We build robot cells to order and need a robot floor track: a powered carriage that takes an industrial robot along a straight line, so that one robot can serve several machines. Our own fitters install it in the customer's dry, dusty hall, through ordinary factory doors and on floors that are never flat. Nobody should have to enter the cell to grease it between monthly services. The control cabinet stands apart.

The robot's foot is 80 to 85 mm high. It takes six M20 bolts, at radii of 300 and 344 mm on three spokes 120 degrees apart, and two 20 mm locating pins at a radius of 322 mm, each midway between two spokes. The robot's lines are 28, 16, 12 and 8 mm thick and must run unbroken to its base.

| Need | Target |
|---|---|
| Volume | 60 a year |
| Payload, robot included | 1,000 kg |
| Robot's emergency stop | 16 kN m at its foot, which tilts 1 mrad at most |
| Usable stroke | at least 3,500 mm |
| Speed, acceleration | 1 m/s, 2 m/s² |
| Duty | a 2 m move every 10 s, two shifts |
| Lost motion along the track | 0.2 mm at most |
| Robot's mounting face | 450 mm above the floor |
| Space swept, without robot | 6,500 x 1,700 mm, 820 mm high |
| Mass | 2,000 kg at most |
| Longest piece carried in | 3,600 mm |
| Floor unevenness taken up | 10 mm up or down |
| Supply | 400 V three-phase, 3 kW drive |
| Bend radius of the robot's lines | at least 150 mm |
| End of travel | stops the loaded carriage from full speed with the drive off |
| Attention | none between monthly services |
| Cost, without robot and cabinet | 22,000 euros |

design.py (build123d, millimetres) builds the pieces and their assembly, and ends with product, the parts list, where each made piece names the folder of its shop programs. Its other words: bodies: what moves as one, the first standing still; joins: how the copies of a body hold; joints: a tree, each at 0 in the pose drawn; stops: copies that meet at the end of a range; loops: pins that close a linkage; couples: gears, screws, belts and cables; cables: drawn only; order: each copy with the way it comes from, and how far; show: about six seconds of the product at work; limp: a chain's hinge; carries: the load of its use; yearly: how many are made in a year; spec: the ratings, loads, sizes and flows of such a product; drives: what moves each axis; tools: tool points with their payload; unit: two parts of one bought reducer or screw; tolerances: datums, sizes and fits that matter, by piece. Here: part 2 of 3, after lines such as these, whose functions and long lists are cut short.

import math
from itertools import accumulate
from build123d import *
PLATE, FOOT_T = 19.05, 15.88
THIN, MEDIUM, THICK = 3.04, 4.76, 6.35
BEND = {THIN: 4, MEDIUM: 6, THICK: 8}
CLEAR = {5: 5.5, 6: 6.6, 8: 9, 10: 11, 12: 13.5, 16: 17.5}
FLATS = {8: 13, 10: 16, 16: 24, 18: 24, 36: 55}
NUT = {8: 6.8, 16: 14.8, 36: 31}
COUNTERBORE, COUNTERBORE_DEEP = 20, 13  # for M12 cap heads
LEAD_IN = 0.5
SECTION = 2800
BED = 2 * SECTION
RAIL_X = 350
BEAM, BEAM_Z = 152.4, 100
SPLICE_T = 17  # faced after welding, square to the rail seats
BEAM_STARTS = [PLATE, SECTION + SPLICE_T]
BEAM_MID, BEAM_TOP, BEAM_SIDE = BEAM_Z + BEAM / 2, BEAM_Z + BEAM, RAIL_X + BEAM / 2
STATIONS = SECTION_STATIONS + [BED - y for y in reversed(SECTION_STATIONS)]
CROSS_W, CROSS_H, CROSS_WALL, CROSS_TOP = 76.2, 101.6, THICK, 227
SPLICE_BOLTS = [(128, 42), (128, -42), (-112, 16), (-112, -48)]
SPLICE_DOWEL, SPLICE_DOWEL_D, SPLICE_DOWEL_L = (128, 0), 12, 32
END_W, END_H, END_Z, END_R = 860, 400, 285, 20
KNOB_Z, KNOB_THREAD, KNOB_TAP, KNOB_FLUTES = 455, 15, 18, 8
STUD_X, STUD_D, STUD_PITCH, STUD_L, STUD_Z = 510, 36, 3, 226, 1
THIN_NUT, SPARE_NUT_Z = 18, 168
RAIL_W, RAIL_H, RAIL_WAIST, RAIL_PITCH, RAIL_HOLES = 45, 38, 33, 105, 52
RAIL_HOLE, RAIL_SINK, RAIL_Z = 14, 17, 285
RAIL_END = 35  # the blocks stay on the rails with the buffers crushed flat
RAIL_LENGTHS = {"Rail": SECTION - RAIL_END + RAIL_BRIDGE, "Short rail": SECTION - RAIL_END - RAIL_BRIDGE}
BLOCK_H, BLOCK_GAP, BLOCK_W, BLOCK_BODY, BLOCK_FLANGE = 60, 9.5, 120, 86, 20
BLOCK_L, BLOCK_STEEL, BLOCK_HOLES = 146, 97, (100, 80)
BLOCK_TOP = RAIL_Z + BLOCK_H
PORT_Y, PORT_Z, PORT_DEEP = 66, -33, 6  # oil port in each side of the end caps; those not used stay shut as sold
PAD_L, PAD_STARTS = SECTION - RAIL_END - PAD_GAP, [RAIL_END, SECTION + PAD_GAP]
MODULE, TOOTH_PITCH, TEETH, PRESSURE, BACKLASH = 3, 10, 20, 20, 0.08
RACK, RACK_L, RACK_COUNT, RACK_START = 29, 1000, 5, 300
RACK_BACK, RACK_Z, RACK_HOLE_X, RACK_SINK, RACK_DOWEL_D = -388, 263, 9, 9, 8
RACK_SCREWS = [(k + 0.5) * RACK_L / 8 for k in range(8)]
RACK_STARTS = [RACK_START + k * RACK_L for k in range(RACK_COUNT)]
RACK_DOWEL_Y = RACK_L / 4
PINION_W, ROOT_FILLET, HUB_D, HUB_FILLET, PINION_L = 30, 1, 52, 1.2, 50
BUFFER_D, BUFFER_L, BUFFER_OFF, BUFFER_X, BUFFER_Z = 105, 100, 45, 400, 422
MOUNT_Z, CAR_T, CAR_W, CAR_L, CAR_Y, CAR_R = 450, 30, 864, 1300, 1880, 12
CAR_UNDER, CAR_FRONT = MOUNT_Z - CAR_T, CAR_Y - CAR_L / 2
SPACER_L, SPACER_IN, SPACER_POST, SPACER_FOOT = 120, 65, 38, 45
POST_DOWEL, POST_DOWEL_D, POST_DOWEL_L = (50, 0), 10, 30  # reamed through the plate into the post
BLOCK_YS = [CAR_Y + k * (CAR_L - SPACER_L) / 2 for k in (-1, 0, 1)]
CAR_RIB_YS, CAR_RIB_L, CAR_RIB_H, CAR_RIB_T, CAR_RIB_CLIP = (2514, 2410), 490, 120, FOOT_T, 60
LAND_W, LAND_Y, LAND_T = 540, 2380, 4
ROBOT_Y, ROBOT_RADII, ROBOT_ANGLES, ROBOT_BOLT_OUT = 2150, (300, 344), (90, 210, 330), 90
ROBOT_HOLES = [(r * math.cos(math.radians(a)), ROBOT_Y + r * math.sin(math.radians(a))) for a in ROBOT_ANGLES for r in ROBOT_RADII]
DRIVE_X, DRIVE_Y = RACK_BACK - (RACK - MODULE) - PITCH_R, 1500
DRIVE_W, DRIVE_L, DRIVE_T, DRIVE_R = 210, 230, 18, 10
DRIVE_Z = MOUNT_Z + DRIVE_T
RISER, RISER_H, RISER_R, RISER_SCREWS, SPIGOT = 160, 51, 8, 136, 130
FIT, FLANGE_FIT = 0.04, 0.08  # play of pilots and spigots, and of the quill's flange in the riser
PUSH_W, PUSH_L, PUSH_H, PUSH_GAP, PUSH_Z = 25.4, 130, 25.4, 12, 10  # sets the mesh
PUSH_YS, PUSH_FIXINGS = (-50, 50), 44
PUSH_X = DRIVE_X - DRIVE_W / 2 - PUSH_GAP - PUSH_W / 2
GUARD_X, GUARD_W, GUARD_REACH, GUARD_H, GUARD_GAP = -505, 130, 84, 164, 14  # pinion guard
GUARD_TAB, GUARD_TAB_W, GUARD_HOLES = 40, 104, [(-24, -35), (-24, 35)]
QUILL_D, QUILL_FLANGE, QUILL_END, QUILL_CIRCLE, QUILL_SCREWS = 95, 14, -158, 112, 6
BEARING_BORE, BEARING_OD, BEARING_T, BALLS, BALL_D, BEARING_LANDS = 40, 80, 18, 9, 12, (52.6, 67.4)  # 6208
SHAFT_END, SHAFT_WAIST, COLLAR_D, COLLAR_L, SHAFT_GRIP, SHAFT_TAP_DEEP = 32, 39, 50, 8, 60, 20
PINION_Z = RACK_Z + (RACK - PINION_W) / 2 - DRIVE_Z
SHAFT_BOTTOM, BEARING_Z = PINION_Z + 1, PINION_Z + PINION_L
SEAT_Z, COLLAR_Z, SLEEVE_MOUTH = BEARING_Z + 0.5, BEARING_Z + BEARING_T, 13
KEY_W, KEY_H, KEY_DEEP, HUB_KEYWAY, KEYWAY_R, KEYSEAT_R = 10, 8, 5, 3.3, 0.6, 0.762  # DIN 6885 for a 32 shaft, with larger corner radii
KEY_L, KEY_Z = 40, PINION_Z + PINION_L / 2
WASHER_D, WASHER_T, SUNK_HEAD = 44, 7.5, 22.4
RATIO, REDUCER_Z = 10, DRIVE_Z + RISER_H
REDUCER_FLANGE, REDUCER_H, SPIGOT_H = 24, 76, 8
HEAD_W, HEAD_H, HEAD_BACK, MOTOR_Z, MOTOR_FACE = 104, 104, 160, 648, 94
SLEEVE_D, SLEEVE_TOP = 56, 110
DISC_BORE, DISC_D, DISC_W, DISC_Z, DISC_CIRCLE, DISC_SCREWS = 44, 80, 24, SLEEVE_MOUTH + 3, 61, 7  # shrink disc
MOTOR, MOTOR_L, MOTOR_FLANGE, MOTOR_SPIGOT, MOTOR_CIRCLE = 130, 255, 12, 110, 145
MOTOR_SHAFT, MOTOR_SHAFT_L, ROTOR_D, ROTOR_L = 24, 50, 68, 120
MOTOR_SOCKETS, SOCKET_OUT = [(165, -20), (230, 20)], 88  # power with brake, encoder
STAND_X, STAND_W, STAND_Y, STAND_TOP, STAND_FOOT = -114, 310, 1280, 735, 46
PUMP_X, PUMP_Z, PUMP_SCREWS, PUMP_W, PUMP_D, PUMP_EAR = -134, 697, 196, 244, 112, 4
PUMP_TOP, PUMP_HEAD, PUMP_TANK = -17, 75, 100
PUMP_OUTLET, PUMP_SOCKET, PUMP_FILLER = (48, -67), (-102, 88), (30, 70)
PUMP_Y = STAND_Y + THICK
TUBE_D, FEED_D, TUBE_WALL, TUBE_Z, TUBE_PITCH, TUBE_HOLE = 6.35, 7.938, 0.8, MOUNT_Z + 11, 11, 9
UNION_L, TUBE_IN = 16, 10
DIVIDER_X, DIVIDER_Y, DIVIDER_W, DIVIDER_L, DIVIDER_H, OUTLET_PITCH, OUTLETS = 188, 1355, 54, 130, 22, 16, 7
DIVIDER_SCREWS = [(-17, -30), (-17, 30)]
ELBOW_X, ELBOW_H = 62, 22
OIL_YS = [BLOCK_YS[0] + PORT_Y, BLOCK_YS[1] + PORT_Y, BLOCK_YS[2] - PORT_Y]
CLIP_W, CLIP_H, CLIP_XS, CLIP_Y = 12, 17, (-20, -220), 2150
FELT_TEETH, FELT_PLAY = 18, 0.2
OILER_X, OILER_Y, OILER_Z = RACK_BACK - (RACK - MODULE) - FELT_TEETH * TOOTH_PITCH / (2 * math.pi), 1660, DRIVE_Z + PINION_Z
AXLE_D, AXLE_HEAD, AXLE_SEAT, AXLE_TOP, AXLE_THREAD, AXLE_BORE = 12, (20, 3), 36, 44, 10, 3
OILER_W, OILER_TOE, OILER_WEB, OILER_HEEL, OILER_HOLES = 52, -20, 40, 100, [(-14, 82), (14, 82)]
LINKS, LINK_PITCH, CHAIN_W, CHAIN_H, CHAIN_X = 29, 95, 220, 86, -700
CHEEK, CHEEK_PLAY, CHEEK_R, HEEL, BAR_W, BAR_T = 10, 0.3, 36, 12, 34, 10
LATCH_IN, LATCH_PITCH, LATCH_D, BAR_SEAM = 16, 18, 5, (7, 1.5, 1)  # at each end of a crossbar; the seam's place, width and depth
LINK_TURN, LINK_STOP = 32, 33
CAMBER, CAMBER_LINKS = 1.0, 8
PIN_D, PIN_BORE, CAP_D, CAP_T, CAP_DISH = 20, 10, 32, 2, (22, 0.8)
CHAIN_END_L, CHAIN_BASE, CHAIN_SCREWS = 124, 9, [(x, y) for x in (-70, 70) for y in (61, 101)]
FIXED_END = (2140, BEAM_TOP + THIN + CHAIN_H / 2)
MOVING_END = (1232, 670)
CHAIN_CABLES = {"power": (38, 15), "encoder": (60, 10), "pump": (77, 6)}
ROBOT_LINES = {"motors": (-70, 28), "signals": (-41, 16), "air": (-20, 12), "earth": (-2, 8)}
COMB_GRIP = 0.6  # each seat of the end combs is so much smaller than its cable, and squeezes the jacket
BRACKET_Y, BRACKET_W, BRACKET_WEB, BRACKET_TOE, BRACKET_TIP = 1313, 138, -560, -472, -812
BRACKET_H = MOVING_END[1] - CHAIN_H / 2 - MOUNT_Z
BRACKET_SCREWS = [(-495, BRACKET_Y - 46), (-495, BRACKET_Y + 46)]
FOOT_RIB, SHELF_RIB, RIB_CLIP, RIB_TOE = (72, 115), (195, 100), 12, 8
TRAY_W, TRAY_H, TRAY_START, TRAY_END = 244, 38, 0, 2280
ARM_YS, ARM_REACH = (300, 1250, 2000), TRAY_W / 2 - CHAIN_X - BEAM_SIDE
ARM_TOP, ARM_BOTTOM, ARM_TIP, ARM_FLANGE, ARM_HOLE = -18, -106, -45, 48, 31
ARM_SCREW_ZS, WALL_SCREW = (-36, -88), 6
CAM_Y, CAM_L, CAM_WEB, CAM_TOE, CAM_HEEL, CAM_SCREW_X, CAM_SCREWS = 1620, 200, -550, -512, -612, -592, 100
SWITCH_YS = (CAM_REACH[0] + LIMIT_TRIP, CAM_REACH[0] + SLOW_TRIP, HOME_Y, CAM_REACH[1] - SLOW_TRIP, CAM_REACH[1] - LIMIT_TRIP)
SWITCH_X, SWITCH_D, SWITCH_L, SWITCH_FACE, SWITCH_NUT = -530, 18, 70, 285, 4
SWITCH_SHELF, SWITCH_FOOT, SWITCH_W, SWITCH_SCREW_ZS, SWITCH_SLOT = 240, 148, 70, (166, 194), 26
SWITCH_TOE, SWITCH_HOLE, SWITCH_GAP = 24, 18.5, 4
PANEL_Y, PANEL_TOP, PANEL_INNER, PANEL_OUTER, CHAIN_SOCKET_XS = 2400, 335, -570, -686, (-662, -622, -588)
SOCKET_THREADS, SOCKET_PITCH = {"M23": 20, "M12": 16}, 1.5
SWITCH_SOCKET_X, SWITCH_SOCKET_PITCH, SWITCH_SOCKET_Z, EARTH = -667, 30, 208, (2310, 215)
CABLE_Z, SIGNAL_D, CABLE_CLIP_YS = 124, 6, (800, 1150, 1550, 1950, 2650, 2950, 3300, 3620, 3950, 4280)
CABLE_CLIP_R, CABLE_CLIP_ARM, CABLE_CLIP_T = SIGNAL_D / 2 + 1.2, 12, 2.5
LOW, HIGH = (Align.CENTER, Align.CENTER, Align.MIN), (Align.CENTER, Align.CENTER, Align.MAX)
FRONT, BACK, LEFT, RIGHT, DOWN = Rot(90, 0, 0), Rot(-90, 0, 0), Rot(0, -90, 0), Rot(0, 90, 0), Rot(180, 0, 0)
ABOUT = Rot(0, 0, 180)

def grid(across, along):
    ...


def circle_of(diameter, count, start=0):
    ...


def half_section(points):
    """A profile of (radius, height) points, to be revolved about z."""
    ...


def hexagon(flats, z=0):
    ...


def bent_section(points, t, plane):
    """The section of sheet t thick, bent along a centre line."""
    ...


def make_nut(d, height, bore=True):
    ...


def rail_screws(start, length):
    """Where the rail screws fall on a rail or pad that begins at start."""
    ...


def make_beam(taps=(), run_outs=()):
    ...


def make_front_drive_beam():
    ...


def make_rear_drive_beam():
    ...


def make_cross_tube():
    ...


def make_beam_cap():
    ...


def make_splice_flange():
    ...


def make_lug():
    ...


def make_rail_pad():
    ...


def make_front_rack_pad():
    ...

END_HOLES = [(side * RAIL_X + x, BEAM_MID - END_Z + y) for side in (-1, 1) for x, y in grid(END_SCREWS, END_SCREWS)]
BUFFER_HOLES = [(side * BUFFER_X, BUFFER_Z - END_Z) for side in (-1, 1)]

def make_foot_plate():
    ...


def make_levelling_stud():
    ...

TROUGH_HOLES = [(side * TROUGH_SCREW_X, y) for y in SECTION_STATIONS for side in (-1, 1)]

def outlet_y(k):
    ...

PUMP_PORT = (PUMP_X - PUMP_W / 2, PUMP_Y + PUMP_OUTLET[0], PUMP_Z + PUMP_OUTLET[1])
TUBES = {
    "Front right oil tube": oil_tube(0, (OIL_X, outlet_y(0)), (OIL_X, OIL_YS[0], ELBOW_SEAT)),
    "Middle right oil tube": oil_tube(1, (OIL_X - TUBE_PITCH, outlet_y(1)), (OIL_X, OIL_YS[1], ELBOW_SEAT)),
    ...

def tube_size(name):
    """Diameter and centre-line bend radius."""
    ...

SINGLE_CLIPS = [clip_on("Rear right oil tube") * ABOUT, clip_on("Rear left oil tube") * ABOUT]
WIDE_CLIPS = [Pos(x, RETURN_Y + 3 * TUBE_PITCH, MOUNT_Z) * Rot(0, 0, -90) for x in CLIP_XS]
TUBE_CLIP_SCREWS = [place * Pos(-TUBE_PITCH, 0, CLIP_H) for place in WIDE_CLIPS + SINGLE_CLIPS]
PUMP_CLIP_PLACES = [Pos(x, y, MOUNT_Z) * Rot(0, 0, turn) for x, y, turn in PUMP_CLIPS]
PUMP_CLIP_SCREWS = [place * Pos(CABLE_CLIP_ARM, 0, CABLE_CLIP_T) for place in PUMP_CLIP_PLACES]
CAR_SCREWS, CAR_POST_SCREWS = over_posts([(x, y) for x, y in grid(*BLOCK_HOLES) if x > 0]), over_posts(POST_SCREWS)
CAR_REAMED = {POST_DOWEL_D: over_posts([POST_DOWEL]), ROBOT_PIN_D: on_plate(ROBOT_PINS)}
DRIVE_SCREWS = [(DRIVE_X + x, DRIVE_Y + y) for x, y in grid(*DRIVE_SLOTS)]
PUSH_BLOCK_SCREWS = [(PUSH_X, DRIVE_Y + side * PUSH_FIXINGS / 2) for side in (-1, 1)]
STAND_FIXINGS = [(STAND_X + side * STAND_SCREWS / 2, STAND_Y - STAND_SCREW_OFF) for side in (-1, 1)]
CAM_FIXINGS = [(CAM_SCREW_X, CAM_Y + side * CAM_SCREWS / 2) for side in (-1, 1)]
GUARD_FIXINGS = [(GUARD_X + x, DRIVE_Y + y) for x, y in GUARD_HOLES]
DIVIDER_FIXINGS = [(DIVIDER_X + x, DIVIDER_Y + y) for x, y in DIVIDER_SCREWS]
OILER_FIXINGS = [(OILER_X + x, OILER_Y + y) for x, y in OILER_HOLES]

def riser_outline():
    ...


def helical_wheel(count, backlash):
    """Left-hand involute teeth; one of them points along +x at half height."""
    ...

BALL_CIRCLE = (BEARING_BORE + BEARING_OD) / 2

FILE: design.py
def make_bearing_outer_ring():
    """With its two seals."""
    lip, land, out, t = BEARING_LANDS[0] / 2 + 0.1, BEARING_LANDS[1] / 2, BEARING_OD / 2, BEARING_T
    with BuildPart() as ring:
        revolve(half_section([(lip, 0.5), (land, 0.5), (land, 0), (out - 1, 0), (out, 1), (out, t - 1), (out - 1, t), (land, t), (land, t - 0.5), (lip, t - 0.5),
                              (lip, t - 2), (land, t - 2), (land, 2), (lip, 2)]), Axis.Z)
        with Locations((0, 0, t / 2)):
            Torus(BALL_CIRCLE / 2, BALL_D / 2 + 0.04, mode=Mode.SUBTRACT)
    return ring.part


def make_bearing_inner_ring():
    """With its balls."""
    bore, land, t = BEARING_BORE / 2, BEARING_LANDS[0] / 2, BEARING_T
    with BuildPart() as ring:
        revolve(half_section([(bore + 1, 0), (land, 0), (land, t), (bore + 1, t), (bore, t - 1), (bore, 1)]), Axis.Z)
        with Locations(*[(x, y, t / 2) for x, y in circle_of(BALL_CIRCLE, BALLS, 20)]):
            Sphere(BALL_D / 2)
    return ring.part


def make_shrink_disc():
    """Its screws draw two tapered rings together, which squeeze the hollow shaft on to the pinion shaft."""
    bore, out, gap = DISC_BORE / 2, DISC_D / 2, 1.5
    with BuildPart() as disc:
        revolve(half_section([(bore, 0), (out, 0), (out, DISC_W / 2 - gap), (bore + 3, DISC_W / 2 - gap), (bore + 3, DISC_W / 2 + gap),
                              (out, DISC_W / 2 + gap), (out, DISC_W), (bore, DISC_W)]), Axis.Z)
        with Locations(*circle_of(DISC_CIRCLE, DISC_SCREWS)):
            Cylinder(3, DISC_W, align=LOW)
            add(extrude(hexagon(10), -4, mode=Mode.PRIVATE))
    return disc.part


def make_reducer_housing():
    with BuildPart() as housing:
        extrude(riser_outline(), REDUCER_H)
        chamfer(housing.edges().group_by(Axis.Z)[-1], 6)
        with Locations(*[(x, y, REDUCER_FLANGE) for x, y in grid(RISER_SCREWS + 6, RISER_SCREWS + 6)]):
            Cylinder(17, REDUCER_H, align=LOW, mode=Mode.SUBTRACT)
        Cylinder((SPIGOT - FIT) / 2, SPIGOT_H, align=HIGH)
        Hole(SLEEVE_D / 2 + 0.05)
        with Locations((0, 0, 10)):
            Cylinder(50.05, 60.1, align=LOW, mode=Mode.SUBTRACT)
        with Locations(*grid(RISER_SCREWS, RISER_SCREWS)):
            Hole(CLEAR[10] / 2)
    return housing.part


def make_reducer_output():
    """Planet carrier and blind hollow output shaft, with a neck for the shrink disc."""
    mouth = SLEEVE_MOUTH - RISER_H
    with BuildPart() as output:
        with Locations((0, 0, -SPIGOT_H)):
            Cylinder(SLEEVE_D / 2, SLEEVE_TOP + SPIGOT_H, align=LOW)
            Cylinder(DISC_BORE / 2, -mouth - SPIGOT_H, align=HIGH)
        with Locations((0, 0, 10.05)):
            Cylinder(50, 60, align=LOW)
        with Locations(Pos(0, 0, mouth) * DOWN):
            CounterSinkHole(SHAFT_END / 2, SHAFT_END / 2 + LEAD_IN, SHAFT_GRIP + 3, 90)
    return output.part


INPUT_R = MOTOR_Z - REDUCER_Z - SLEEVE_TOP - 1


def make_reducer_head():
    """The bevel stage: its origin is where the two axes cross."""
    drop = MOTOR_Z - REDUCER_Z - REDUCER_H
    with BuildPart() as head:
        with BuildSketch(Plane.YZ.offset(-HEAD_BACK)):
            RectangleRounded(HEAD_W, HEAD_H, 26)
        extrude(amount=HEAD_BACK + MOTOR_FACE)
        fillet(head.edges().group_by(Axis.X)[0], 14)
        with Locations((0, 0, -drop)):
            Cylinder(HEAD_W / 2 + 6, drop / 2, align=LOW)
        with BuildSketch(Plane.YZ.offset(MOTOR_FACE)):
            RectangleRounded(MOTOR, MOTOR, 12)
        extrude(amount=-MOTOR_FLANGE)
        with Locations((0, 0, -drop)):
            Cylinder(SLEEVE_D / 2 + 0.05, drop, align=LOW, mode=Mode.SUBTRACT)
        with Locations(Pos(MOTOR_FACE, 0, 0) * RIGHT):
            CounterBoreHole(INPUT_R + 0.05, MOTOR_SPIGOT / 2, 4, MOTOR_FACE + 40)
            with Locations(*circle_of(MOTOR_CIRCLE, 4, 45)):
                Hole(4, MOTOR_FLANGE)
        with Locations(Pos(-40, 0, 0) * LEFT):
            Cylinder(INPUT_R + 8.05, 20.1, align=LOW, mode=Mode.SUBTRACT)
            with Locations((0, 0, 26)):
                Cylinder(40, HEAD_BACK - 76, align=LOW, mode=Mode.SUBTRACT)
    return head.part


def make_reducer_input():
    """Bevel pinion shaft with the hub that takes the motor's shaft, along z from the motor's face."""
    with BuildPart() as hub:
        with Locations((0, 0, -8)):
            Cylinder(INPUT_R, MOTOR_FACE + 33, align=HIGH)
        with Locations((0, 0, -MOTOR_FACE - 40.05)):
            Cylinder(INPUT_R + 8, 20, align=HIGH)
        Hole(MOTOR_SHAFT / 2, MOTOR_SHAFT_L + 2)
        Box(MOTOR_SHAFT / 2 + HUB_KEYWAY, 8, MOTOR_SHAFT_L + 2, align=(Align.MIN, Align.CENTER, Align.MAX), mode=Mode.SUBTRACT)
    return hub.part


def make_motor():
    """Along z from its flange: stator, then brake, then encoder cover, with two angled M23 sockets on +y."""
    with BuildPart() as motor:
        with BuildSketch():
            RectangleRounded(MOTOR, MOTOR, 12)
        extrude(amount=MOTOR_FLANGE)
        with BuildSketch() as body:
            Rectangle(MOTOR, MOTOR)
            chamfer(body.vertices(), 40)
        extrude(amount=MOTOR_L - 45)
        Cylinder(MOTOR / 2 - 8, MOTOR_L, align=LOW)
        fillet(motor.edges().group_by(Axis.Z)[-1], 6)
        Cylinder((MOTOR_SPIGOT - FIT) / 2, 3.5, align=HIGH)
        for z, x in MOTOR_SOCKETS:
            with Locations((x, SOCKET_OUT - 13, z)):
                Box(26, 56, 26)
            with Locations((x, SOCKET_OUT, z)):
                Cylinder(11.5, 27, align=HIGH)
        with Locations((0, 0, -4)):
            Cylinder(15.05, MOTOR_L - 20, align=LOW, mode=Mode.SUBTRACT)
        with Locations((0, 0, 30)):
            Cylinder(ROTOR_D / 2 + 0.6, ROTOR_L + 0.2, align=LOW, mode=Mode.SUBTRACT)
        with Locations(*[(x, y, MOTOR_FLANGE) for x, y in circle_of(MOTOR_CIRCLE, 4, 45)]):
            Hole(CLEAR[8] / 2, MOTOR_FLANGE)
    return motor.part


def make_motor_rotor():
    with BuildPart() as rotor:
        Cylinder(15, MOTOR_L - 26, align=LOW)
        Cylinder(MOTOR_SHAFT / 2, MOTOR_SHAFT_L, align=HIGH)
        with Locations((0, 0, 30.1)):
            Cylinder(ROTOR_D / 2, ROTOR_L, align=LOW)
        with BuildSketch(Plane.YZ):
            with Locations((0, -MOTOR_SHAFT_L / 2 - 3)):
                SlotOverall(36, 8, rotation=90)
        extrude(amount=MOTOR_SHAFT / 2 + 3)
    return rotor.part


def make_push_block():
    with BuildPart() as block:
        Box(PUSH_W, PUSH_L, PUSH_H, align=LOW)
        with Locations((0, -PUSH_FIXINGS / 2), (0, PUSH_FIXINGS / 2)):
            Hole(CLEAR[8] / 2)
        with Locations(*[Pos(0, y, PUSH_Z) * LEFT for y in PUSH_YS]):
            Hole(4)
    return block.part


GUARD_LINE = [(x, side * (GUARD_W - MEDIUM) / 2) for side in (-1, 1) for x in (GUARD_REACH, MEDIUM / 2)[::-side]]
GUARD_TAB_LINE = [(MEDIUM / 2, -GUARD_GAP), (MEDIUM / 2, -MEDIUM / 2), (-GUARD_TAB, -MEDIUM / 2)]


def make_pinion_guard():
    """Hangs under the carriage and closes the mesh on three sides."""
    with BuildPart() as guard:
        extrude(bent_section(GUARD_LINE, MEDIUM, Plane.XY.offset(-GUARD_H)), GUARD_H - GUARD_GAP, dir=(0, 0, 1))
        extrude(bent_section(GUARD_TAB_LINE, MEDIUM, Plane.XZ), GUARD_TAB_W / 2, both=True)
        with Locations(*GUARD_HOLES):
            Hole(CLEAR[8] / 2, MEDIUM)
    return guard.part


# ---------------------------------------------------------------- lubrication

STAND_LINE = [(-STAND_FOOT, THICK / 2), (THICK / 2, THICK / 2), (THICK / 2, STAND_TOP - MOUNT_Z)]
PUMP_HOLES = [(PUMP_X + side * PUMP_SCREWS / 2, PUMP_Z) for side in (-1, 1)]


def make_pump_stand():
    with BuildPart() as stand:
        extrude(bent_section(STAND_LINE, THICK, Plane.YZ), STAND_W / 2, both=True)
        with Locations(*[(x - STAND_X, y - STAND_Y, THICK) for x, y in STAND_FIXINGS]):
            Hole(CLEAR[8] / 2, THICK)
        with Locations(*[Pos(x - STAND_X, 0, z - MOUNT_Z) * FRONT for x, z in PUMP_HOLES]):
            Hole(CLEAR[8] / 2, THICK)
    return stand.part


def tank_outline(grow, z):
    with BuildSketch(Plane.XY.offset(PUMP_TOP - PUMP_HEAD + z)) as outline:
        with Locations((18, PUMP_D / 2)):
            RectangleRounded(PUMP_W - 44 + 2 * grow, PUMP_D - 8 + 2 * grow, 10 + grow)
    return outline.sketch


def make_pump():
    """Its origin lies on the stand, between its two screws."""
    with BuildPart() as pump:
        with Locations((0, PUMP_D / 2, PUMP_TOP)):
            Box(PUMP_W, PUMP_D, PUMP_HEAD, align=HIGH)
        fillet(pump.edges().filter_by(Axis.Z).group_by(Axis.Y)[-1], 10)
        with Locations((0, PUMP_EAR / 2, 0)):
            Box(PUMP_W, PUMP_EAR, -2 * PUMP_TOP)
        extrude(tank_outline(0, 0), 6, mode=Mode.SUBTRACT)
        extrude(tank_outline(2, 3), 3, mode=Mode.SUBTRACT)  # groove for the tank's rim
        with Locations(Pos(PUMP_W / 2, PUMP_D - 22, -32) * RIGHT):  # pressure switch
            Cylinder(16, 26, align=LOW)
            Cylinder(10, 50, align=LOW)
        with Locations(Pos(-PUMP_W / 2, *PUMP_OUTLET) * LEFT):
            Hole(3, 30)
        with Locations((*PUMP_SOCKET, PUMP_TOP - PUMP_HEAD)):
            Cylinder(6, 10, align=HIGH)
        with Locations((*PUMP_FILLER, PUMP_TOP)):  # filler cap
            Cylinder(20, 12, align=LOW)
        with Locations(*[Pos(x - PUMP_X, PUMP_EAR, 0) * BACK for x, _ in PUMP_HOLES]):
            Hole(CLEAR[8] / 2, PUMP_EAR)
    return pump.part


def make_pump_tank():
    with BuildPart() as tank:
        extrude(tank_outline(0, 3), -PUMP_TANK - 3)
        extrude(tank_outline(2, 3), 3)
        extrude(tank_outline(-3, 6), -PUMP_TANK - 3, mode=Mode.SUBTRACT)
    return tank.part


def make_union(d):
    """Compression nut and olive for a tube of diameter d."""
    with BuildPart() as union:
        Cylinder(d / 2 + 2, UNION_L, align=LOW)
        extrude(hexagon(d + 5.5, 5), UNION_L - 6)
        with Locations((0, 0, UNION_L)):
            CounterBoreHole(d / 2 - TUBE_WALL, d / 2, TUBE_IN, UNION_L)
    return union.part


def make_distributor():
    z = TUBE_Z - MOUNT_Z
    with BuildPart() as block:
        Box(DIVIDER_W, DIVIDER_L, DIVIDER_H, align=LOW)
        chamfer(block.edges().group_by(Axis.Z)[-1], 2)
        with Locations(Pos(0, -DIVIDER_L / 2, z) * FRONT):
            Hole(3, DIVIDER_L - 10)
        with Locations(*[Pos(DIVIDER_W / 2, outlet_y(k) - DIVIDER_Y, z) * RIGHT for k in range(OUTLETS)]):
            Hole(2, DIVIDER_W / 2)
        with Locations(*[(DIVIDER_W / 4, outlet_y(k) - DIVIDER_Y, DIVIDER_H) for k in range(OUTLETS)]):  # caps of the metering pistons
            Cylinder(5.5, 4, align=LOW)
        with Locations(*DIVIDER_SCREWS):
            Hole(CLEAR[5] / 2)
    return block.part


def make_elbow():
    """Swivel elbow: its M6 stub runs along -z from the block's side, its tube socket along +y."""
    out = ELBOW_X - BLOCK_BODY / 2
    with BuildPart() as elbow:
        Cylinder(3, PORT_DEEP - 1, align=HIGH)
        extrude(hexagon(9), 5)
        Cylinder(4, out, align=LOW)
        with Locations((0, 0, out)):
            Box(10, 10, 10)
        with Locations(Pos(0, 0, out) * BACK):
            Cylinder(4.8, ELBOW_H, align=LOW)
            with Locations((0, 0, ELBOW_H)):
                add(extrude(hexagon(10), -TUBE_IN, mode=Mode.PRIVATE))
                CounterBoreHole(2, TUBE_D / 2, TUBE_IN, ELBOW_H + 1)
        with Locations(Pos(0, 0, 1 - PORT_DEEP) * DOWN):
            Hole(1.25, out + PORT_DEEP - 1)
    return elbow.part


def make_felt_pinion():
    with BuildPart() as felt:
        add(helical_wheel(FELT_TEETH, BACKLASH))
        Hole((AXLE_D + FELT_PLAY) / 2)
    return felt.part


def make_oiler_axle():
    """Oil comes down its bore and leaves by a cross hole in the middle of the felt."""
    with BuildPart() as axle:
        Cylinder(AXLE_THREAD / 2, AXLE_TOP, align=LOW)
        with Locations((0, 0, -FELT_PLAY)):
            Cylinder(AXLE_HEAD[0] / 2, AXLE_HEAD[1], align=HIGH)
            Cylinder(AXLE_D / 2, AXLE_SEAT, align=LOW)
        extrude(hexagon(FLATS[AXLE_THREAD], AXLE_SEAT), PINION_W + FELT_PLAY - AXLE_SEAT)
        with Locations((0, 0, AXLE_TOP)):
            CounterBoreHole(AXLE_BORE / 2, 3, PORT_DEEP, AXLE_TOP - PINION_W / 2 + AXLE_BORE)
        with Locations(Pos(0, 0, PINION_W / 2) * RIGHT):
            Hole(1.25)
    return axle.part


def make_oiler_union():
    with BuildPart() as union:
        add(make_union(TUBE_D))
        Cylinder(3, PORT_DEEP - 1, align=HIGH)
        Hole(AXLE_BORE / 2)
    return union.part


OILER_DROP = OILER_Z + AXLE_SEAT - CAR_UNDER
OILER_LINE = [(OILER_TOE, OILER_DROP + THICK / 2), (OILER_WEB, OILER_DROP + THICK / 2), (OILER_WEB, -THICK / 2), (OILER_HEEL, -THICK / 2)]


def make_oiler_bracket():
    with BuildPart() as bracket:
        extrude(bent_section(OILER_LINE, THICK, Plane.YZ), OILER_W / 2, both=True)
        with Locations(*OILER_HOLES):
            Hole(CLEAR[8] / 2)
        Hole(AXLE_THREAD / 2)
    return bracket.part


def make_tube(name):
    """Its origin is its first end."""
    d, radius = tube_size(name)
    points = [Vector(p) - Vector(TUBES[name][0]) for p in TUBES[name]]
    with BuildPart() as tube:
        with BuildLine() as path:
            start = points[0]
            for before, corner, after in zip(points, points[1:], points[2:]):
                come, go = (corner - before).normalized(), (after - corner).normalized()
                back = radius * math.tan(math.radians(come.get_angle(go)) / 2)
                Line(start, corner - come * back)
                TangentArc(corner - come * back, start := corner + go * back, tangent=come)
            Line(start, points[-1])
        with BuildSketch(Plane(points[0], z_dir=points[1])):
            Circle(d / 2)
            Circle(d / 2 - TUBE_WALL, mode=Mode.SUBTRACT)
        sweep(path=path.line)
    return tube.part


def make_tube_clip(ways):
    """A comb over tubes at x = 0, one pitch on and so on, with its screw one pitch before the first."""
    with BuildPart() as clip:
        with BuildSketch(Plane.XZ):
            with Locations((-1.5 * TUBE_PITCH, 0)):
                Rectangle((ways + 1) * TUBE_PITCH, CLIP_H, align=Align.MIN)
            with Locations(*[(k * TUBE_PITCH, 0) for k in range(ways)]):
                SlotCenterToCenter(2 * (TUBE_Z - MOUNT_Z), TUBE_D, rotation=90, mode=Mode.SUBTRACT)
        extrude(amount=CLIP_W / 2, both=True)
        with Locations((-TUBE_PITCH, 0)):
            Hole(CLEAR[5] / 2)
    return clip.part


# ---------------------------------------------------------------- energy chain

def chain_turns(start, end):
    """The angle at each pivot when the loop lies between these two link numbers, with the chain's camber on either side."""
    def share(k, a, b):
        return max(0, min(k + 0.5, b) - max(k - 0.5, a))
    return [CAMBER * share(k, start - CAMBER_LINKS, end + CAMBER_LINKS) + (LINK_TURN - CAMBER) * share(k, start, end) for k in range(LINKS)]


def chain_pivots(turns):
    """(y, z) of every pivot, from the fixed end."""
    pivots = [FIXED_END]
    for heading in map(math.radians, accumulate(turns)):
        pivots.append((pivots[-1][0] - LINK_PITCH * math.cos(heading), pivots[-1][1] + LINK_PITCH * math.sin(heading)))
    return pivots


def chain_at(travel):
    """The pivots' angles with which the last link meets the carriage."""
    goal, bend, step = (MOVING_END[0] + travel, MOVING_END[1]), 180 / LINK_TURN, 1e-5
    start = (LINKS - bend + (FIXED_END[0] - goal[0]) / LINK_PITCH) / 2
    end = start + bend
    for _ in range(20):
        (y, z), (ys, zs), (ye, ze) = (chain_pivots(chain_turns(start + a, end + b))[-1] for a, b in ((0, 0), (step, 0), (0, step)))
        gain = step / ((ys - y) * (ze - z) - (ye - y) * (zs - z))
        start += gain * ((goal[0] - y) * (ze - z) - (goal[1] - z) * (ye - y))
        end += gain * ((goal[1] - z) * (ys - y) - (goal[0] - y) * (zs - z))
    return chain_turns(start, end)


CHAIN_INSIDE = CHAIN_W / 2 - 2 * CHEEK


def chain_sides(inner, outer, inner_pivot, outer_pivot):
    """Both side plates, each of an inner and an outer cheek, bored for the pivot pins."""
    with BuildPart() as sides:
        extrude(Plane.YZ.offset(CHAIN_INSIDE) * inner, CHEEK - CHEEK_PLAY, dir=(1, 0, 0))
        extrude(Plane.YZ.offset(CHAIN_W / 2 - CHEEK) * (inner & outer), CHEEK_PLAY, dir=(-1, 0, 0))
        extrude(Plane.YZ.offset(CHAIN_W / 2) * outer, CHEEK, dir=(-1, 0, 0))
        if inner_pivot is not None:
            with Locations(Pos(CHAIN_W / 2, inner_pivot, 0) * RIGHT):
                Hole((PIN_D + CHEEK_PLAY) / 2, 2 * CHEEK)
        if outer_pivot is not None:
            with Locations(Pos(CHAIN_W / 2, outer_pivot, 0) * RIGHT):
                CounterBoreHole(PIN_D / 2, CAP_D / 2, CAP_T - 1, 2 * CHEEK)
        mirror(about=Plane.YZ)
    return sides.part


def make_chain_link():
    """Along y from its first pivot; it bends toward +z. The outer cheek's heels are the stops, straight and bent."""
    h = CHAIN_H / 2
    stop = math.radians(90 + LINK_STOP) + math.asin(HEEL / CHEEK_R)
    with BuildSketch() as inner:
        Rectangle(LINK_PITCH, CHAIN_H, align=(Align.MIN, Align.CENTER))
        with Locations((LINK_PITCH, 0)):
            Circle(h)
        Circle(h + CHEEK_PLAY, mode=Mode.SUBTRACT)
        Rectangle(CHAIN_H * math.sin(math.radians(LINK_STOP)), 2 * CHAIN_H, mode=Mode.SUBTRACT)
    with BuildSketch() as outer:
        end = LINK_PITCH - HEEL - 0.1
        Polygon((0, -h), (end, -h), (end, 0), (LINK_PITCH, 0), (LINK_PITCH + h / math.tan(stop), h), (0, h), (-HEEL, h - 2), (-HEEL, 2 - h), align=None)
        Circle(CHEEK_R)
        with Locations((LINK_PITCH, 0)):
            Circle(CHEEK_R + CHEEK_PLAY, mode=Mode.SUBTRACT)
    with BuildPart() as link:
        add(chain_sides(inner.sketch, outer.sketch, LINK_PITCH, 0))
        with BuildSketch(Plane.YZ):
            with Locations((LINK_PITCH / 2, h - BAR_T / 2), (LINK_PITCH / 2, BAR_T / 2 - h)):
                RectangleRounded(BAR_W, BAR_T, 2)
        extrude(amount=CHAIN_INSIDE, both=True)
        with Locations(*[(x, LINK_PITCH / 2 + y) for x, y in grid(2 * (CHAIN_INSIDE - LATCH_IN), LATCH_PITCH)]):
            Hole(LATCH_D / 2)
        with Locations(*[(x, LINK_PITCH / 2, z) for x, z in grid(2 * (CHAIN_INSIDE - BAR_SEAM[0]), CHAIN_H)]):
            Box(BAR_SEAM[1], BAR_W, 2 * BAR_SEAM[2], mode=Mode.SUBTRACT)
    return link.part


def make_chain_end(moving):
    """End link, along y from its pivot, with a base for four screws and a comb into which the track's and the robot's cables snap from above."""
    h, base = CHAIN_H / 2, CHAIN_H / 2 + 5
    with BuildSketch() as short:
        with Locations((base, 0)):
            Rectangle(CHAIN_END_L - base, CHAIN_H, align=(Align.MIN, Align.CENTER))
    with BuildSketch() as long:
        if moving:
            Polygon((HEEL, 4 - CHEEK_R), (base, -h), (CHAIN_END_L, -h), (CHAIN_END_L, h), (base, h), (HEEL, CHEEK_R - 4), align=None)
        else:
            Rectangle(CHAIN_END_L, CHAIN_H, align=(Align.MIN, Align.CENTER))
        Circle(CHEEK_R if moving else h)
    with BuildPart() as end:
        add(chain_sides(short.sketch, long.sketch, None, 0) if moving else chain_sides(long.sketch, short.sketch, 0, None))
        with Locations((0, CHAIN_END_L, -h)):
            Box(2 * CHAIN_INSIDE, CHAIN_END_L - base, CHAIN_BASE, align=(Align.CENTER, Align.MAX, Align.MIN))
            Box(2 * CHAIN_INSIDE, BAR_T, h + 16, align=(Align.CENTER, Align.MAX, Align.MIN))
        with Locations(*CHAIN_SCREWS):
            Hole(CLEAR[8] / 2)
        for x, d in (*CHAIN_CABLES.values(), *ROBOT_LINES.values()):
            with Locations(Pos(x, CHAIN_END_L, 0) * BACK):
                Hole((d - COMB_GRIP) / 2, BAR_T)
            with Locations((x, CHAIN_END_L, 0)):
                Box(0.8 * d, BAR_T, h, align=(Align.CENTER, Align.MAX, Align.MIN), mode=Mode.SUBTRACT)
    return end.part


def make_chain_pin():
    with BuildPart() as pin:
        Cylinder(CAP_D / 2, CAP_T, align=LOW)
        chamfer(pin.edges().group_by(Axis.Z)[-1], 0.8)
        Cylinder(PIN_D / 2, 2 * CHEEK - CAP_T + 1, align=HIGH)
        with Locations((0, 0, CAP_T)):
            Hole(CAP_DISH[0] / 2, CAP_DISH[1])
        with Locations(Pos(0, 0, CAP_T - 1 - 2 * CHEEK) * DOWN):
            Hole(PIN_BORE / 2, CHEEK)
    return pin.part


BRACKET_LINE = [(BRACKET_TOE - BRACKET_WEB, THICK / 2), (-THICK / 2, THICK / 2), (-THICK / 2, BRACKET_H - THICK / 2), (BRACKET_TIP - BRACKET_WEB, BRACKET_H - THICK / 2)]
BRACKET_HOLES = [(x - BRACKET_WEB, y - BRACKET_Y) for x, y in BRACKET_SCREWS]
MOVING_END_HOLES = [(CHAIN_X + x, MOVING_END[0] + y) for x, y in CHAIN_SCREWS]


def make_chain_bracket():
    with BuildPart() as bracket:
        extrude(bent_section(BRACKET_LINE, THICK, Plane.XZ), BRACKET_W / 2, both=True)
        with Locations(*BRACKET_HOLES):
            Hole(CLEAR[12] / 2)
        with Locations(*[(x - BRACKET_WEB, y - BRACKET_Y) for x, y in MOVING_END_HOLES]):
            Hole(CLEAR[8] / 2)
    return bracket.part


def make_rib(along, up):
    with BuildPart() as rib:
        with BuildSketch():
            Polygon((RIB_CLIP, 0), (along, 0), (along, RIB_TOE), (RIB_TOE, up), (0, up), (0, RIB_CLIP), align=None)
        extrude(amount=THICK)
    return rib.part


def make_foot_rib():
    return make_rib(*FOOT_RIB)


def make_shelf_rib():
    return make_rib(*SHELF_RIB)


TRAY_LINE = [(side * (TRAY_W - THIN) / 2, z) for side in (-1, 1) for z in (TRAY_H, THIN / 2)[::-side]]
FIXED_END_HOLES = [(x, FIXED_END[0] + y) for x, y in CHAIN_SCREWS]


def make_chain_tray():
    with BuildPart() as tray:
        extrude(bent_section(TRAY_LINE, THIN, Plane.XZ.offset(-TRAY_START)), TRAY_END - TRAY_START, dir=(0, 1, 0))
        with Locations(*FIXED_END_HOLES):
            Hole(CLEAR[8] / 2)
    return tray.part


def arm_web():
    """Between the two bends of a tray arm: x out from the beam, z down from the beam's top."""
    edge = -THICK - BEND[THICK]
    return [(edge, ARM_TOP), (TRAY_W - ARM_REACH, edge), (-ARM_REACH, edge), (-ARM_REACH, ARM_TIP), (edge, ARM_BOTTOM)]


ARM_LINE = [(-THICK - BEND[THICK] - 1, THICK / 2), (-THICK / 2, THICK / 2), (-THICK / 2, ARM_FLANGE)]


def beam_bracket(web):
    """A web across the bed with a foot that is screwed to the beam."""
    with BuildPart() as bracket:
        with BuildSketch(Plane.XZ):
            Polygon(*web, align=None)
        extrude(amount=THICK, dir=(0, 1, 0))
        extrude(bent_section(ARM_LINE, THICK, Plane.XY.offset(ARM_BOTTOM)), ARM_TOP - ARM_BOTTOM, dir=(0, 0, 1))
        with Locations(*[Pos(0, ARM_HOLE, z) * RIGHT for z in ARM_SCREW_ZS]):
            Hole(CLEAR[WALL_SCREW] / 2, THICK)
    return bracket.part


def make_tray_arm():
    with BuildPart() as arm:
        add(beam_bracket(arm_web()))
        extrude(bent_section([(y, x) for x, y in ARM_LINE], THICK, Plane.YZ.offset(-ARM_REACH)), TRAY_W, dir=(1, 0, 0))
    return arm.part


# ---------------------------------------------------------------- switches and connectors

CHAIN_SOCKETS = {name: ("M23" if d > 7 else "M12", x, FIXED_END[1]) for (name, (_, d)), x in zip(CHAIN_CABLES.items(), CHAIN_SOCKET_XS)}
SWITCH_SOCKETS = [("M12", SWITCH_SOCKET_X + k * SWITCH_SOCKET_PITCH, SWITCH_SOCKET_Z) for k in range(len(SWITCH_YS))]
PANEL_SOCKETS = [*CHAIN_SOCKETS.values(), *SWITCH_SOCKETS]


def panel_web():
    edge, inner, outer, top = -THICK - BEND[THICK], PANEL_INNER + BEAM_SIDE, PANEL_OUTER + BEAM_SIDE, PANEL_TOP - BEAM_TOP
    return [(edge, ARM_TOP), (inner + 25, ARM_TOP), (inner, ARM_TOP + 25), (inner, top), (outer, top), (outer, ARM_BOTTOM + 35), (edge, ARM_BOTTOM)]


PANEL_TAPS = [(x + BEAM_SIDE, z - BEAM_TOP, SOCKET_THREADS[size]) for size, x, z in PANEL_SOCKETS]


def make_connector_panel():
    with BuildPart() as panel:
        add(beam_bracket(panel_web()))
        for x, z, d in PANEL_TAPS:
            with Locations(Pos(x, 0, z) * FRONT):
                Hole(d / 2, THICK)
    return panel.part


SOCKET_BACK, PLUG_L = 30, {"M23": 70, "M12": 48}


def make_socket(size):
    """Screw-in panel socket; its cable is wired into the gland behind once it is in the panel."""
    d, face = SOCKET_THREADS[size] / 2, int(size[1:]) / 2
    with BuildPart() as socket:
        Cylinder(d, 8, align=HIGH)
        Cylinder(d - 1.2, SOCKET_BACK, align=HIGH)
        extrude(hexagon(2 * d + 4), 5)
        Cylinder(face, 22, align=LOW)
        with Locations((0, 0, 22)):
            Hole(face - 1.5, 12)
            with Locations((face - 1.5, 0)):  # coding key
                Box(2, 2, 12, align=HIGH)
    return socket.part

def make_plug(size):
    r, length = int(size[1:]) / 2, PLUG_L[size]
    with BuildPart() as plug:
        revolve(half_section([(r, -9), (r + 2, -9), (r + 2, 8), (r + 1, 9), (r + 1, length - 20), (r - 1.5, length - 16), (r - 1.5, length), (0, length), (0, 0), (r, 0)]), Axis.Z)
    return plug.part


TERMINAL_T, TERMINAL_L = 0.8, 20


def make_ring_terminal():
    with BuildPart() as terminal:
        with BuildSketch():
            Circle(6)
            Rectangle(TERMINAL_L, 4, align=(Align.MIN, Align.CENTER))
        extrude(amount=TERMINAL_T)
        Hole(3.2)
        with Locations(Pos(TERMINAL_L, 0, 2) * RIGHT):
            Cylinder(2, 7, align=HIGH)
            Hole(1.2, 7)
    return terminal.part


SWITCH_LINE = [(-THICK / 2, SWITCH_FOOT - SWITCH_SHELF), (-THICK / 2, -THICK / 2), (SWITCH_X + BEAM_SIDE - SWITCH_TOE, -THICK / 2)]


def make_switch_bracket():
    with BuildPart() as bracket:
        extrude(bent_section(SWITCH_LINE, THICK, Plane.XZ), SWITCH_W / 2, both=True)
        with BuildSketch(Plane.YZ):
            with Locations(*[(0, z - SWITCH_SHELF) for z in SWITCH_SCREW_ZS]):
                SlotOverall(SWITCH_SLOT, CLEAR[WALL_SCREW])
        extrude(amount=-THICK, mode=Mode.SUBTRACT)
        with Locations((SWITCH_X + BEAM_SIDE, 0)):
            Hole(SWITCH_HOLE / 2)
    return bracket.part


def make_switch():
    with BuildPart() as switch:
        Cylinder(SWITCH_D / 2, SWITCH_L - 8, align=HIGH)
        Cylinder(SWITCH_D / 2 - 2, SWITCH_L, align=HIGH)
    return switch.part


CAM_DROP = SWITCH_FACE + SWITCH_GAP - CAR_UNDER
CAM_LINE = [(CAM_HEEL - CAM_WEB, -MEDIUM / 2), (0, -MEDIUM / 2), (0, CAM_DROP + MEDIUM / 2), (CAM_TOE - CAM_WEB, CAM_DROP + MEDIUM / 2)]
CAM_HOLES = [(x - CAM_WEB, y - CAM_Y) for x, y in CAM_FIXINGS]


def make_switch_cam():
    with BuildPart() as cam:
        extrude(bent_section(CAM_LINE, MEDIUM, Plane.XZ), CAM_L / 2, both=True)
        with Locations(*CAM_HOLES):
            Hole(CLEAR[8] / 2)
    return cam.part


def make_cable_clip(ways):
    """Nylon P-clip: its cables run along y, one above the other, and the screw stands at +x."""
    stack = ways * SIGNAL_D
    with BuildPart() as clip:
        with BuildSketch(Plane.XZ):
            Rectangle(CABLE_CLIP_ARM + 6, CABLE_CLIP_T, align=Align.MIN)
            with Locations((0, CABLE_CLIP_R + (stack - SIGNAL_D) / 2)):
                SlotOverall(stack + 2 * CABLE_CLIP_R - SIGNAL_D, 2 * CABLE_CLIP_R, rotation=90)
                SlotOverall(stack, SIGNAL_D, rotation=90, mode=Mode.SUBTRACT)
        extrude(amount=5, both=True)
        with Locations((CABLE_CLIP_ARM, 0)):
            Hole(CLEAR[5] / 2)
    return clip.part


# ---------------------------------------------------------------- where the copies go

SIDES = (1, -1)
SPINDLE, MOTOR_PLACE = Pos(DRIVE_X, DRIVE_Y, DRIVE_Z), Pos(DRIVE_X + MOTOR_FACE, DRIVE_Y, MOTOR_Z) * RIGHT
PUMP_PLACE, DIVIDER_PLACE = Pos(PUMP_X, PUMP_Y, PUMP_Z), Pos(DIVIDER_X, DIVIDER_Y, MOUNT_Z)
EARTH_PLACE = Pos(-BEAM_SIDE, *EARTH) * LEFT * Rot(0, 0, 90)
WASHER_M6, WASHER_M8, WASHER_M12 = (6.4, 12, 1.6), (8.4, 16, 1.6), (13, 24, 2.5)
LARGE_WASHER_M6, LARGE_WASHER_M8, LOCK_WASHER_M6 = (6.4, 18, 1.6), (8.4, 24, 2), (6.4, 11, 0.7)
TURNS = chain_at(0)
PIVOTS, HEADINGS = chain_pivots(TURNS), list(accumulate(TURNS))


def outward(side):
    """Turns a piece that is drawn for the right side to either side."""
    return Rot(0, 0, 90 - 90 * side)


def studs(z):
    return [Pos(side * STUD_X, y, z) for y in STATIONS for side in SIDES]


def splice_holes(points, y):
    return [Pos(side * (RAIL_X + x), y, BEAM_MID + z) for side in SIDES for x, z in points]


def at_height(points, z):
    return [Pos(x, y, z) for x, y in points]


def on_washers(seats, washer):
    return [seat * Pos(0, 0, washer[2]) for seat in seats]


ENDS = [Pos(0, 0, END_Z) * ABOUT * FRONT * Pos(0, 0, -PLATE), Pos(0, BED, END_Z) * FRONT * Pos(0, 0, -PLATE)]  # +z points into the bed
BLOCKS = [Pos(side * RAIL_X, y, RAIL_Z) * outward(side) for side in SIDES for y in BLOCK_YS]
BUFFERS = [end * Pos(x, y, PLATE + BUFFER_OFF) for end in ENDS for x, y in BUFFER_HOLES]
FAR_END = Pos(0, BED, 0) * ABOUT  # turns a place at the near end into its like at the far end
RAILS = {name: [end * Pos(side * RAIL_X, RAIL_END, RAIL_Z) for end in (Pos(), FAR_END)] for name, side in zip(RAIL_LENGTHS, SIDES)}
RAIL_MOUTHS = [(f"{name}-{k + 1}", rail * Pos(0, y, RAIL_H)) for name, rails in RAILS.items() for k, rail in enumerate(rails) for y in rail_screws(RAIL_END, RAIL_LENGTHS[name])]
RACKS = [Pos(RACK_BACK, y, RACK_Z) for y in RACK_STARTS]
TROUGHS = [end * Pos(0, 0, CROSS_TOP) for end in (Pos(), FAR_END)]
BEARING_PLACE, OILER_PLACE = SPINDLE * Pos(0, 0, BEARING_Z), Pos(OILER_X, OILER_Y, OILER_Z)
PUSHERS = [Pos(DRIVE_X - DRIVE_W / 2, DRIVE_Y + y, MOUNT_Z + PUSH_Z) * LEFT for y in PUSH_YS]
CABLE_CLIPS = [Pos(-BEAM_SIDE, y, CABLE_Z) * LEFT for y in CABLE_CLIP_YS]
PUSH_SCREW_L = 50
COVER_SEATS = [trough * Pos(x, y, THIN) for trough in TROUGHS for x, y in TROUGH_HOLES]
MOTOR_SEATS = [MOTOR_PLACE * p for p in at_height(circle_of(MOTOR_CIRCLE, 4, 45), MOTOR_FLANGE)]
ARM_SEATS = [Pos(-BEAM_SIDE - THICK, y + ARM_HOLE, BEAM_TOP + z) * LEFT for y in (*ARM_YS, PANEL_Y) for z in ARM_SCREW_ZS]
SWITCH_SEATS = [Pos(-BEAM_SIDE - THICK, y, z) * LEFT for y in SWITCH_YS for z in SWITCH_SCREW_ZS]
FIXED_END_SEATS = [Pos(CHAIN_X + x, y, BEAM_TOP + THIN + CHAIN_BASE) for x, y in FIXED_END_HOLES]
MOVING_END_SEATS = at_height(MOVING_END_HOLES, MOUNT_Z + BRACKET_H + CHAIN_BASE)

PLACES = {
    "Foot plate": [Pos(0, y, 0) for y in STATIONS],
    "Levelling stud": studs(STUD_Z),
    "Foot nut": studs(FOOT_T),
    "Carrying nut": studs(BEAM_Z - PLATE - THIN_NUT),
    "Clamping nut": studs(BEAM_Z),
    "Jam nut": studs(SPARE_NUT_Z),
    "Beam": [Pos(RAIL_X, y, BEAM_MID) for y in BEAM_STARTS],
    "Front drive beam": [Pos(-RAIL_X, BEAM_STARTS[0], BEAM_MID)],
    "Rear drive beam": [Pos(-RAIL_X, BEAM_STARTS[1], BEAM_MID)],
    "Beam cap": [Pos(side * RAIL_X, y, BEAM_MID) * FRONT for y in (PLATE, BED) for side in SIDES],
    "Splice flange": [Pos(side * RAIL_X, y, BEAM_MID) * outward(side) * FRONT * Pos(0, 0, -SPLICE_T / 2) for y in (SECTION - SPLICE_T / 2, SECTION + SPLICE_T / 2) for side in SIDES],
    "Cross tube": [Pos(0, y, CROSS_TOP - CROSS_H / 2) for y in STATIONS],
    "Lug": [Pos(side * STUD_X, y, BEAM_Z - PLATE) * outward(side) for y in STATIONS for side in SIDES],
    "Rail pad": [Pos(RAIL_X, RAIL_END, BEAM_TOP), FAR_END * Pos(-RAIL_X, RAIL_END, BEAM_TOP)],
    "Front rack pad": [Pos(-RAIL_X, PAD_STARTS[0], BEAM_TOP)],
    "Rear rack pad": [Pos(-RAIL_X, PAD_STARTS[1], BEAM_TOP)],
    "Splice dowel": [p * FRONT for p in splice_holes([SPLICE_DOWEL], SECTION + SPLICE_DOWEL_L / 2)],
    "Splice bolt": [p * FRONT for p in splice_holes(SPLICE_BOLTS, SECTION - SPLICE_T)],
    "Splice nut": [p * BACK for p in splice_holes(SPLICE_BOLTS, SECTION + SPLICE_T)],
    **RAILS,
    "Rail screw": [mouth * Pos(0, 0, -RAIL_SINK) for _, mouth in RAIL_MOUTHS],
    "Rail plug": [mouth for _, mouth in RAIL_MOUTHS],
    "Rack": RACKS,
    "Rack screw": [rack * Pos(-RACK_HOLE_X, y, RACK - RACK_SINK) for rack in RACKS for y in RACK_SCREWS],
    "Rack dowel": [rack * Pos(-RACK_HOLE_X, RACK_DOWEL_Y, -10) for rack in RACKS],
    "Trough cover": TROUGHS,
    "Cover washer": COVER_SEATS,
    "Cover screw": on_washers(COVER_SEATS, LARGE_WASHER_M6),
    "End plate": ENDS,
    "End plate screw": [end * Pos(x, y, 0) * DOWN for end in ENDS for x, y in END_HOLES],
    "Corner knob": [ENDS[1] * Pos(END_W / 2, KNOB_Z - END_Z, PLATE / 2) * RIGHT],
    "Buffer": BUFFERS,
    "Buffer stud": BUFFERS,
    "Buffer face plate": BUFFERS,
    "Buffer standoff": [p * Pos(0, 0, -BUFFER_OFF) for p in BUFFERS],

    "Guide block": BLOCKS,
    "Block end cap": [p * turn for p in BLOCKS for turn in (Pos(), ABOUT)],
    "Oil elbow": [Pos(side * (RAIL_X + BLOCK_BODY / 2), y, BLOCK_TOP + PORT_Z) * FRONT * Rot(0, 90 * side, 0) for side in SIDES for y in OIL_YS],
    "Spacer": [p * Pos(0, 0, BLOCK_H) for p in BLOCKS],
    "Spacer screw": [p * Pos(x, y, BLOCK_H + SPACER_FOOT - COUNTERBORE_DEEP) for p in BLOCKS for x, y in grid(*BLOCK_HOLES) if x < 0],
    "Carriage plate": [Pos(0, CAR_Y, MOUNT_Z)],
    "Carriage screw": [Pos(x, CAR_Y + y, MOUNT_Z - COUNTERBORE_DEEP) for x, y in CAR_SCREWS],
    "Post screw": [Pos(x, CAR_Y + y, MOUNT_Z - COUNTERBORE_DEEP) for x, y in CAR_POST_SCREWS],
    "Post dowel": [Pos(x, CAR_Y + y, CAR_UNDER - POST_DOWEL_L / 2) for x, y in CAR_REAMED[POST_DOWEL_D]],
    "Carriage rib": [Pos(0, y + CAR_RIB_T / 2, CAR_UNDER - LAND_T) * FRONT for y in CAR_RIB_YS],
    "Robot bolt": at_height(ROBOT_HOLES, MOUNT_Z + ROBOT_BOLT_OUT),
    "Switch cam": [Pos(CAM_WEB, CAM_Y, CAR_UNDER)],
    "Cam screw, thread lock": [p * DOWN for p in at_height(CAM_FIXINGS, CAR_UNDER - MEDIUM)],

    "Drive plate": [SPINDLE],
    "Drive washer": at_height(DRIVE_SCREWS, DRIVE_Z),
    "Drive screw, thread lock": at_height(DRIVE_SCREWS, DRIVE_Z + WASHER_M12[2]),
    "Push block": [Pos(PUSH_X, DRIVE_Y, MOUNT_Z)],
    "Push block screw": at_height(PUSH_BLOCK_SCREWS, MOUNT_Z + PUSH_H),
    "Push screw": [p * Pos(0, 0, PUSH_SCREW_L) for p in PUSHERS],
    "Push screw nut": [p * Pos(0, 0, PUSH_GAP + PUSH_W) for p in PUSHERS],
    "Pinion guard": [Pos(GUARD_X, DRIVE_Y, CAR_UNDER)],
    "Guard screw, thread lock": [p * DOWN for p in at_height(GUARD_FIXINGS, CAR_UNDER - MEDIUM)],
    "Quill": [SPINDLE],
    "Quill screw, thread lock": [SPINDLE * p for p in at_height(circle_of(QUILL_CIRCLE, QUILL_SCREWS), QUILL_FLANGE)],
    "Bearing outer ring": [BEARING_PLACE],
    "Riser": [SPINDLE],
    "Reducer housing": [SPINDLE * Pos(0, 0, RISER_H)],
    "Reducer head": [Pos(DRIVE_X, DRIVE_Y, MOTOR_Z)],
    "Reducer screw": [SPINDLE * p for p in at_height(grid(RISER_SCREWS, RISER_SCREWS), RISER_H + REDUCER_FLANGE)],
    "Servo motor": [MOTOR_PLACE],
    "Motor washer": MOTOR_SEATS,
    "Motor screw, thread lock": on_washers(MOTOR_SEATS, WASHER_M8),
    "Motor plug": [MOTOR_PLACE * Pos(x, SOCKET_OUT, z - 27) * DOWN for z, x in MOTOR_SOCKETS],
    "Servo rotor": [MOTOR_PLACE],
    "Reducer input": [MOTOR_PLACE],
    "Reducer output": [SPINDLE * Pos(0, 0, RISER_H)],
    "Shrink disc": [SPINDLE * Pos(0, 0, DISC_Z)],
    "Pinion shaft": [SPINDLE],
    "Bearing inner ring": [BEARING_PLACE],
    "Pinion key": [SPINDLE * Pos(SHAFT_END / 2 - KEY_DEEP, 0, KEY_Z) * RIGHT],
    "Pinion": [SPINDLE * Pos(0, 0, PINION_Z)],
    "End washer": [SPINDLE * Pos(0, 0, PINION_Z - WASHER_T) * DOWN],
    "Pinion screw, thread lock": [SPINDLE * Pos(0, 0, PINION_Z - WASHER_T) * DOWN],

    "Pump stand": [Pos(STAND_X, STAND_Y, MOUNT_Z)],
    "Stand screw, thread lock": at_height(STAND_FIXINGS, MOUNT_Z + THICK),
    "Oil pump": [PUMP_PLACE],
    "Oil tank": [PUMP_PLACE],
    "Pump union": [Pos(PUMP_PORT) * LEFT],
    "Pump screw": [Pos(x, STAND_Y, z) * FRONT for x, z in PUMP_HOLES],
    "Pump nut": [Pos(x, PUMP_Y + PUMP_EAR, z) * BACK for x, z in PUMP_HOLES],
    "Pump plug": [PUMP_PLACE * Pos(*PUMP_SOCKET, PUMP_TOP - PUMP_HEAD - 10) * DOWN],
    "Oil distributor": [DIVIDER_PLACE],
    "Inlet union": [Pos(DIVIDER_X, DIVIDER_Y - DIVIDER_L / 2, TUBE_Z) * FRONT],
    "Outlet union": [Pos(DIVIDER_X + DIVIDER_W / 2, outlet_y(k), TUBE_Z) * RIGHT for k in range(OUTLETS)],
    "Distributor screw": at_height(DIVIDER_FIXINGS, MOUNT_Z + DIVIDER_H),
    **{name: [Pos(line[0])] for name, line in TUBES.items()},
    "Oiler bracket": [Pos(OILER_X, OILER_Y, CAR_UNDER)],
    "Oiler screw, thread lock": [p * DOWN for p in at_height(OILER_FIXINGS, CAR_UNDER - THICK)],
    "Oiler axle, thread lock": [OILER_PLACE],
    "Felt pinion": [OILER_PLACE],
    "Oiler union": [OILER_PLACE * Pos(0, 0, AXLE_TOP)],
    "Wide tube clip": WIDE_CLIPS,
    "Tube clip": SINGLE_CLIPS,
    "Tube clip screw, thread lock": TUBE_CLIP_SCREWS,
    "Pump cable clip": PUMP_CLIP_PLACES,
    "Pump cable screw, thread lock": PUMP_CLIP_SCREWS,

    "Chain bracket": [Pos(BRACKET_WEB, BRACKET_Y, MOUNT_Z)],
    "Foot rib": [Pos(BRACKET_WEB, BRACKET_Y + THICK / 2, MOUNT_Z + THICK) * FRONT],
    "Shelf rib": [Pos(BRACKET_WEB - THICK, BRACKET_Y + THICK / 2, MOUNT_Z + BRACKET_H - THICK) * FRONT * ABOUT],
    "Bracket screw, thread lock": at_height(BRACKET_SCREWS, MOUNT_Z + THICK),
    "Chain tray": [Pos(CHAIN_X, 0, BEAM_TOP)],
    "Tray arm": [Pos(-BEAM_SIDE, y, BEAM_TOP) for y in ARM_YS],
    "Arm washer": ARM_SEATS,
    "Arm screw": on_washers(ARM_SEATS, WASHER_M6),
    "Chain fixed end": [Pos(CHAIN_X, *FIXED_END)],
    "Chain moving end": [Pos(CHAIN_X, *MOVING_END)],
    "Chain link": [Pos(CHAIN_X, *pivot) * Rot(-heading, 0, 0) * ABOUT for pivot, heading in zip(PIVOTS, HEADINGS)],
    "Chain pin": [Pos(CHAIN_X + side * (CHAIN_W / 2 - CAP_T + 1), *pivot) * Rot(0, 90 * side, 0) for pivot in PIVOTS for side in SIDES],
    "Fixed end washer": FIXED_END_SEATS,
    "Fixed end screw": on_washers(FIXED_END_SEATS, LARGE_WASHER_M8),
    "Fixed end nut": [Pos(CHAIN_X + x, y, BEAM_TOP) * DOWN for x, y in FIXED_END_HOLES],
    "Moving end washer": MOVING_END_SEATS,
    "Moving end screw": on_washers(MOVING_END_SEATS, LARGE_WASHER_M8),
    "Moving end nut": [p * DOWN for p in at_height(MOVING_END_HOLES, MOUNT_Z + BRACKET_H - THICK)],

    "Connector panel": [Pos(-BEAM_SIDE, PANEL_Y, BEAM_TOP)],
    **{f"{kind} socket": [Pos(x, PANEL_Y + THICK, z) * BACK for size, x, z in PANEL_SOCKETS if size == kind] for kind in SOCKET_THREADS},
    "Earth lug": [EARTH_PLACE],
    "Earth lock washer": [EARTH_PLACE * Pos(0, 0, TERMINAL_T)],
    "Earth screw": [EARTH_PLACE * Pos(0, 0, TERMINAL_T + LOCK_WASHER_M6[2])],
    "Switch bracket": [Pos(-BEAM_SIDE, y, SWITCH_SHELF) for y in SWITCH_YS],
    "Switch bracket washer": SWITCH_SEATS,
    "Switch bracket screw": on_washers(SWITCH_SEATS, WASHER_M6),
    "Proximity switch": [Pos(SWITCH_X, y, SWITCH_FACE) for y in SWITCH_YS],
    "Switch nut": [Pos(SWITCH_X, y, z) for z in (SWITCH_SHELF, SWITCH_SHELF - THICK - SWITCH_NUT) for y in SWITCH_YS],
    "Cable clip": CABLE_CLIPS,
    "Cable clip screw": [p * Pos(CABLE_CLIP_ARM, 0, CABLE_CLIP_T) for p in CABLE_CLIPS],
}


def placed(name, piece):
    return [place * piece for place in PLACES[name]]


if __name__ == "__main__":
    assembly = Compound(children=[
        *placed("Foot plate", make_foot_plate()),  # Foot plate
        *placed("Levelling stud", make_levelling_stud()),  # Levelling stud
        *placed("Foot nut", make_nut(STUD_D, NUT[STUD_D])),  # Foot nut
        *placed("Carrying nut", make_nut(STUD_D, THIN_NUT)),  # Carrying nut
        *placed("Clamping nut", make_nut(STUD_D, THIN_NUT)),  # Clamping nut
        *placed("Jam nut", make_nut(STUD_D, THIN_NUT)),  # Jam nut
        *placed("Beam", make_beam()),  # Beam
        *placed("Front drive beam", make_front_drive_beam()),  # Front drive beam
        *placed("Rear drive beam", make_rear_drive_beam()),  # Rear drive beam
        *placed("Beam cap", make_beam_cap()),  # Beam cap
        *placed("Splice flange", make_splice_flange()),  # Splice flange
        *placed("Cross tube", make_cross_tube()),  # Cross tube
        *placed("Lug", make_lug()),  # Lug
        *placed("Rail pad", make_rail_pad()),  # Rail pad
        *placed("Front rack pad", make_front_rack_pad()),  # Front rack pad
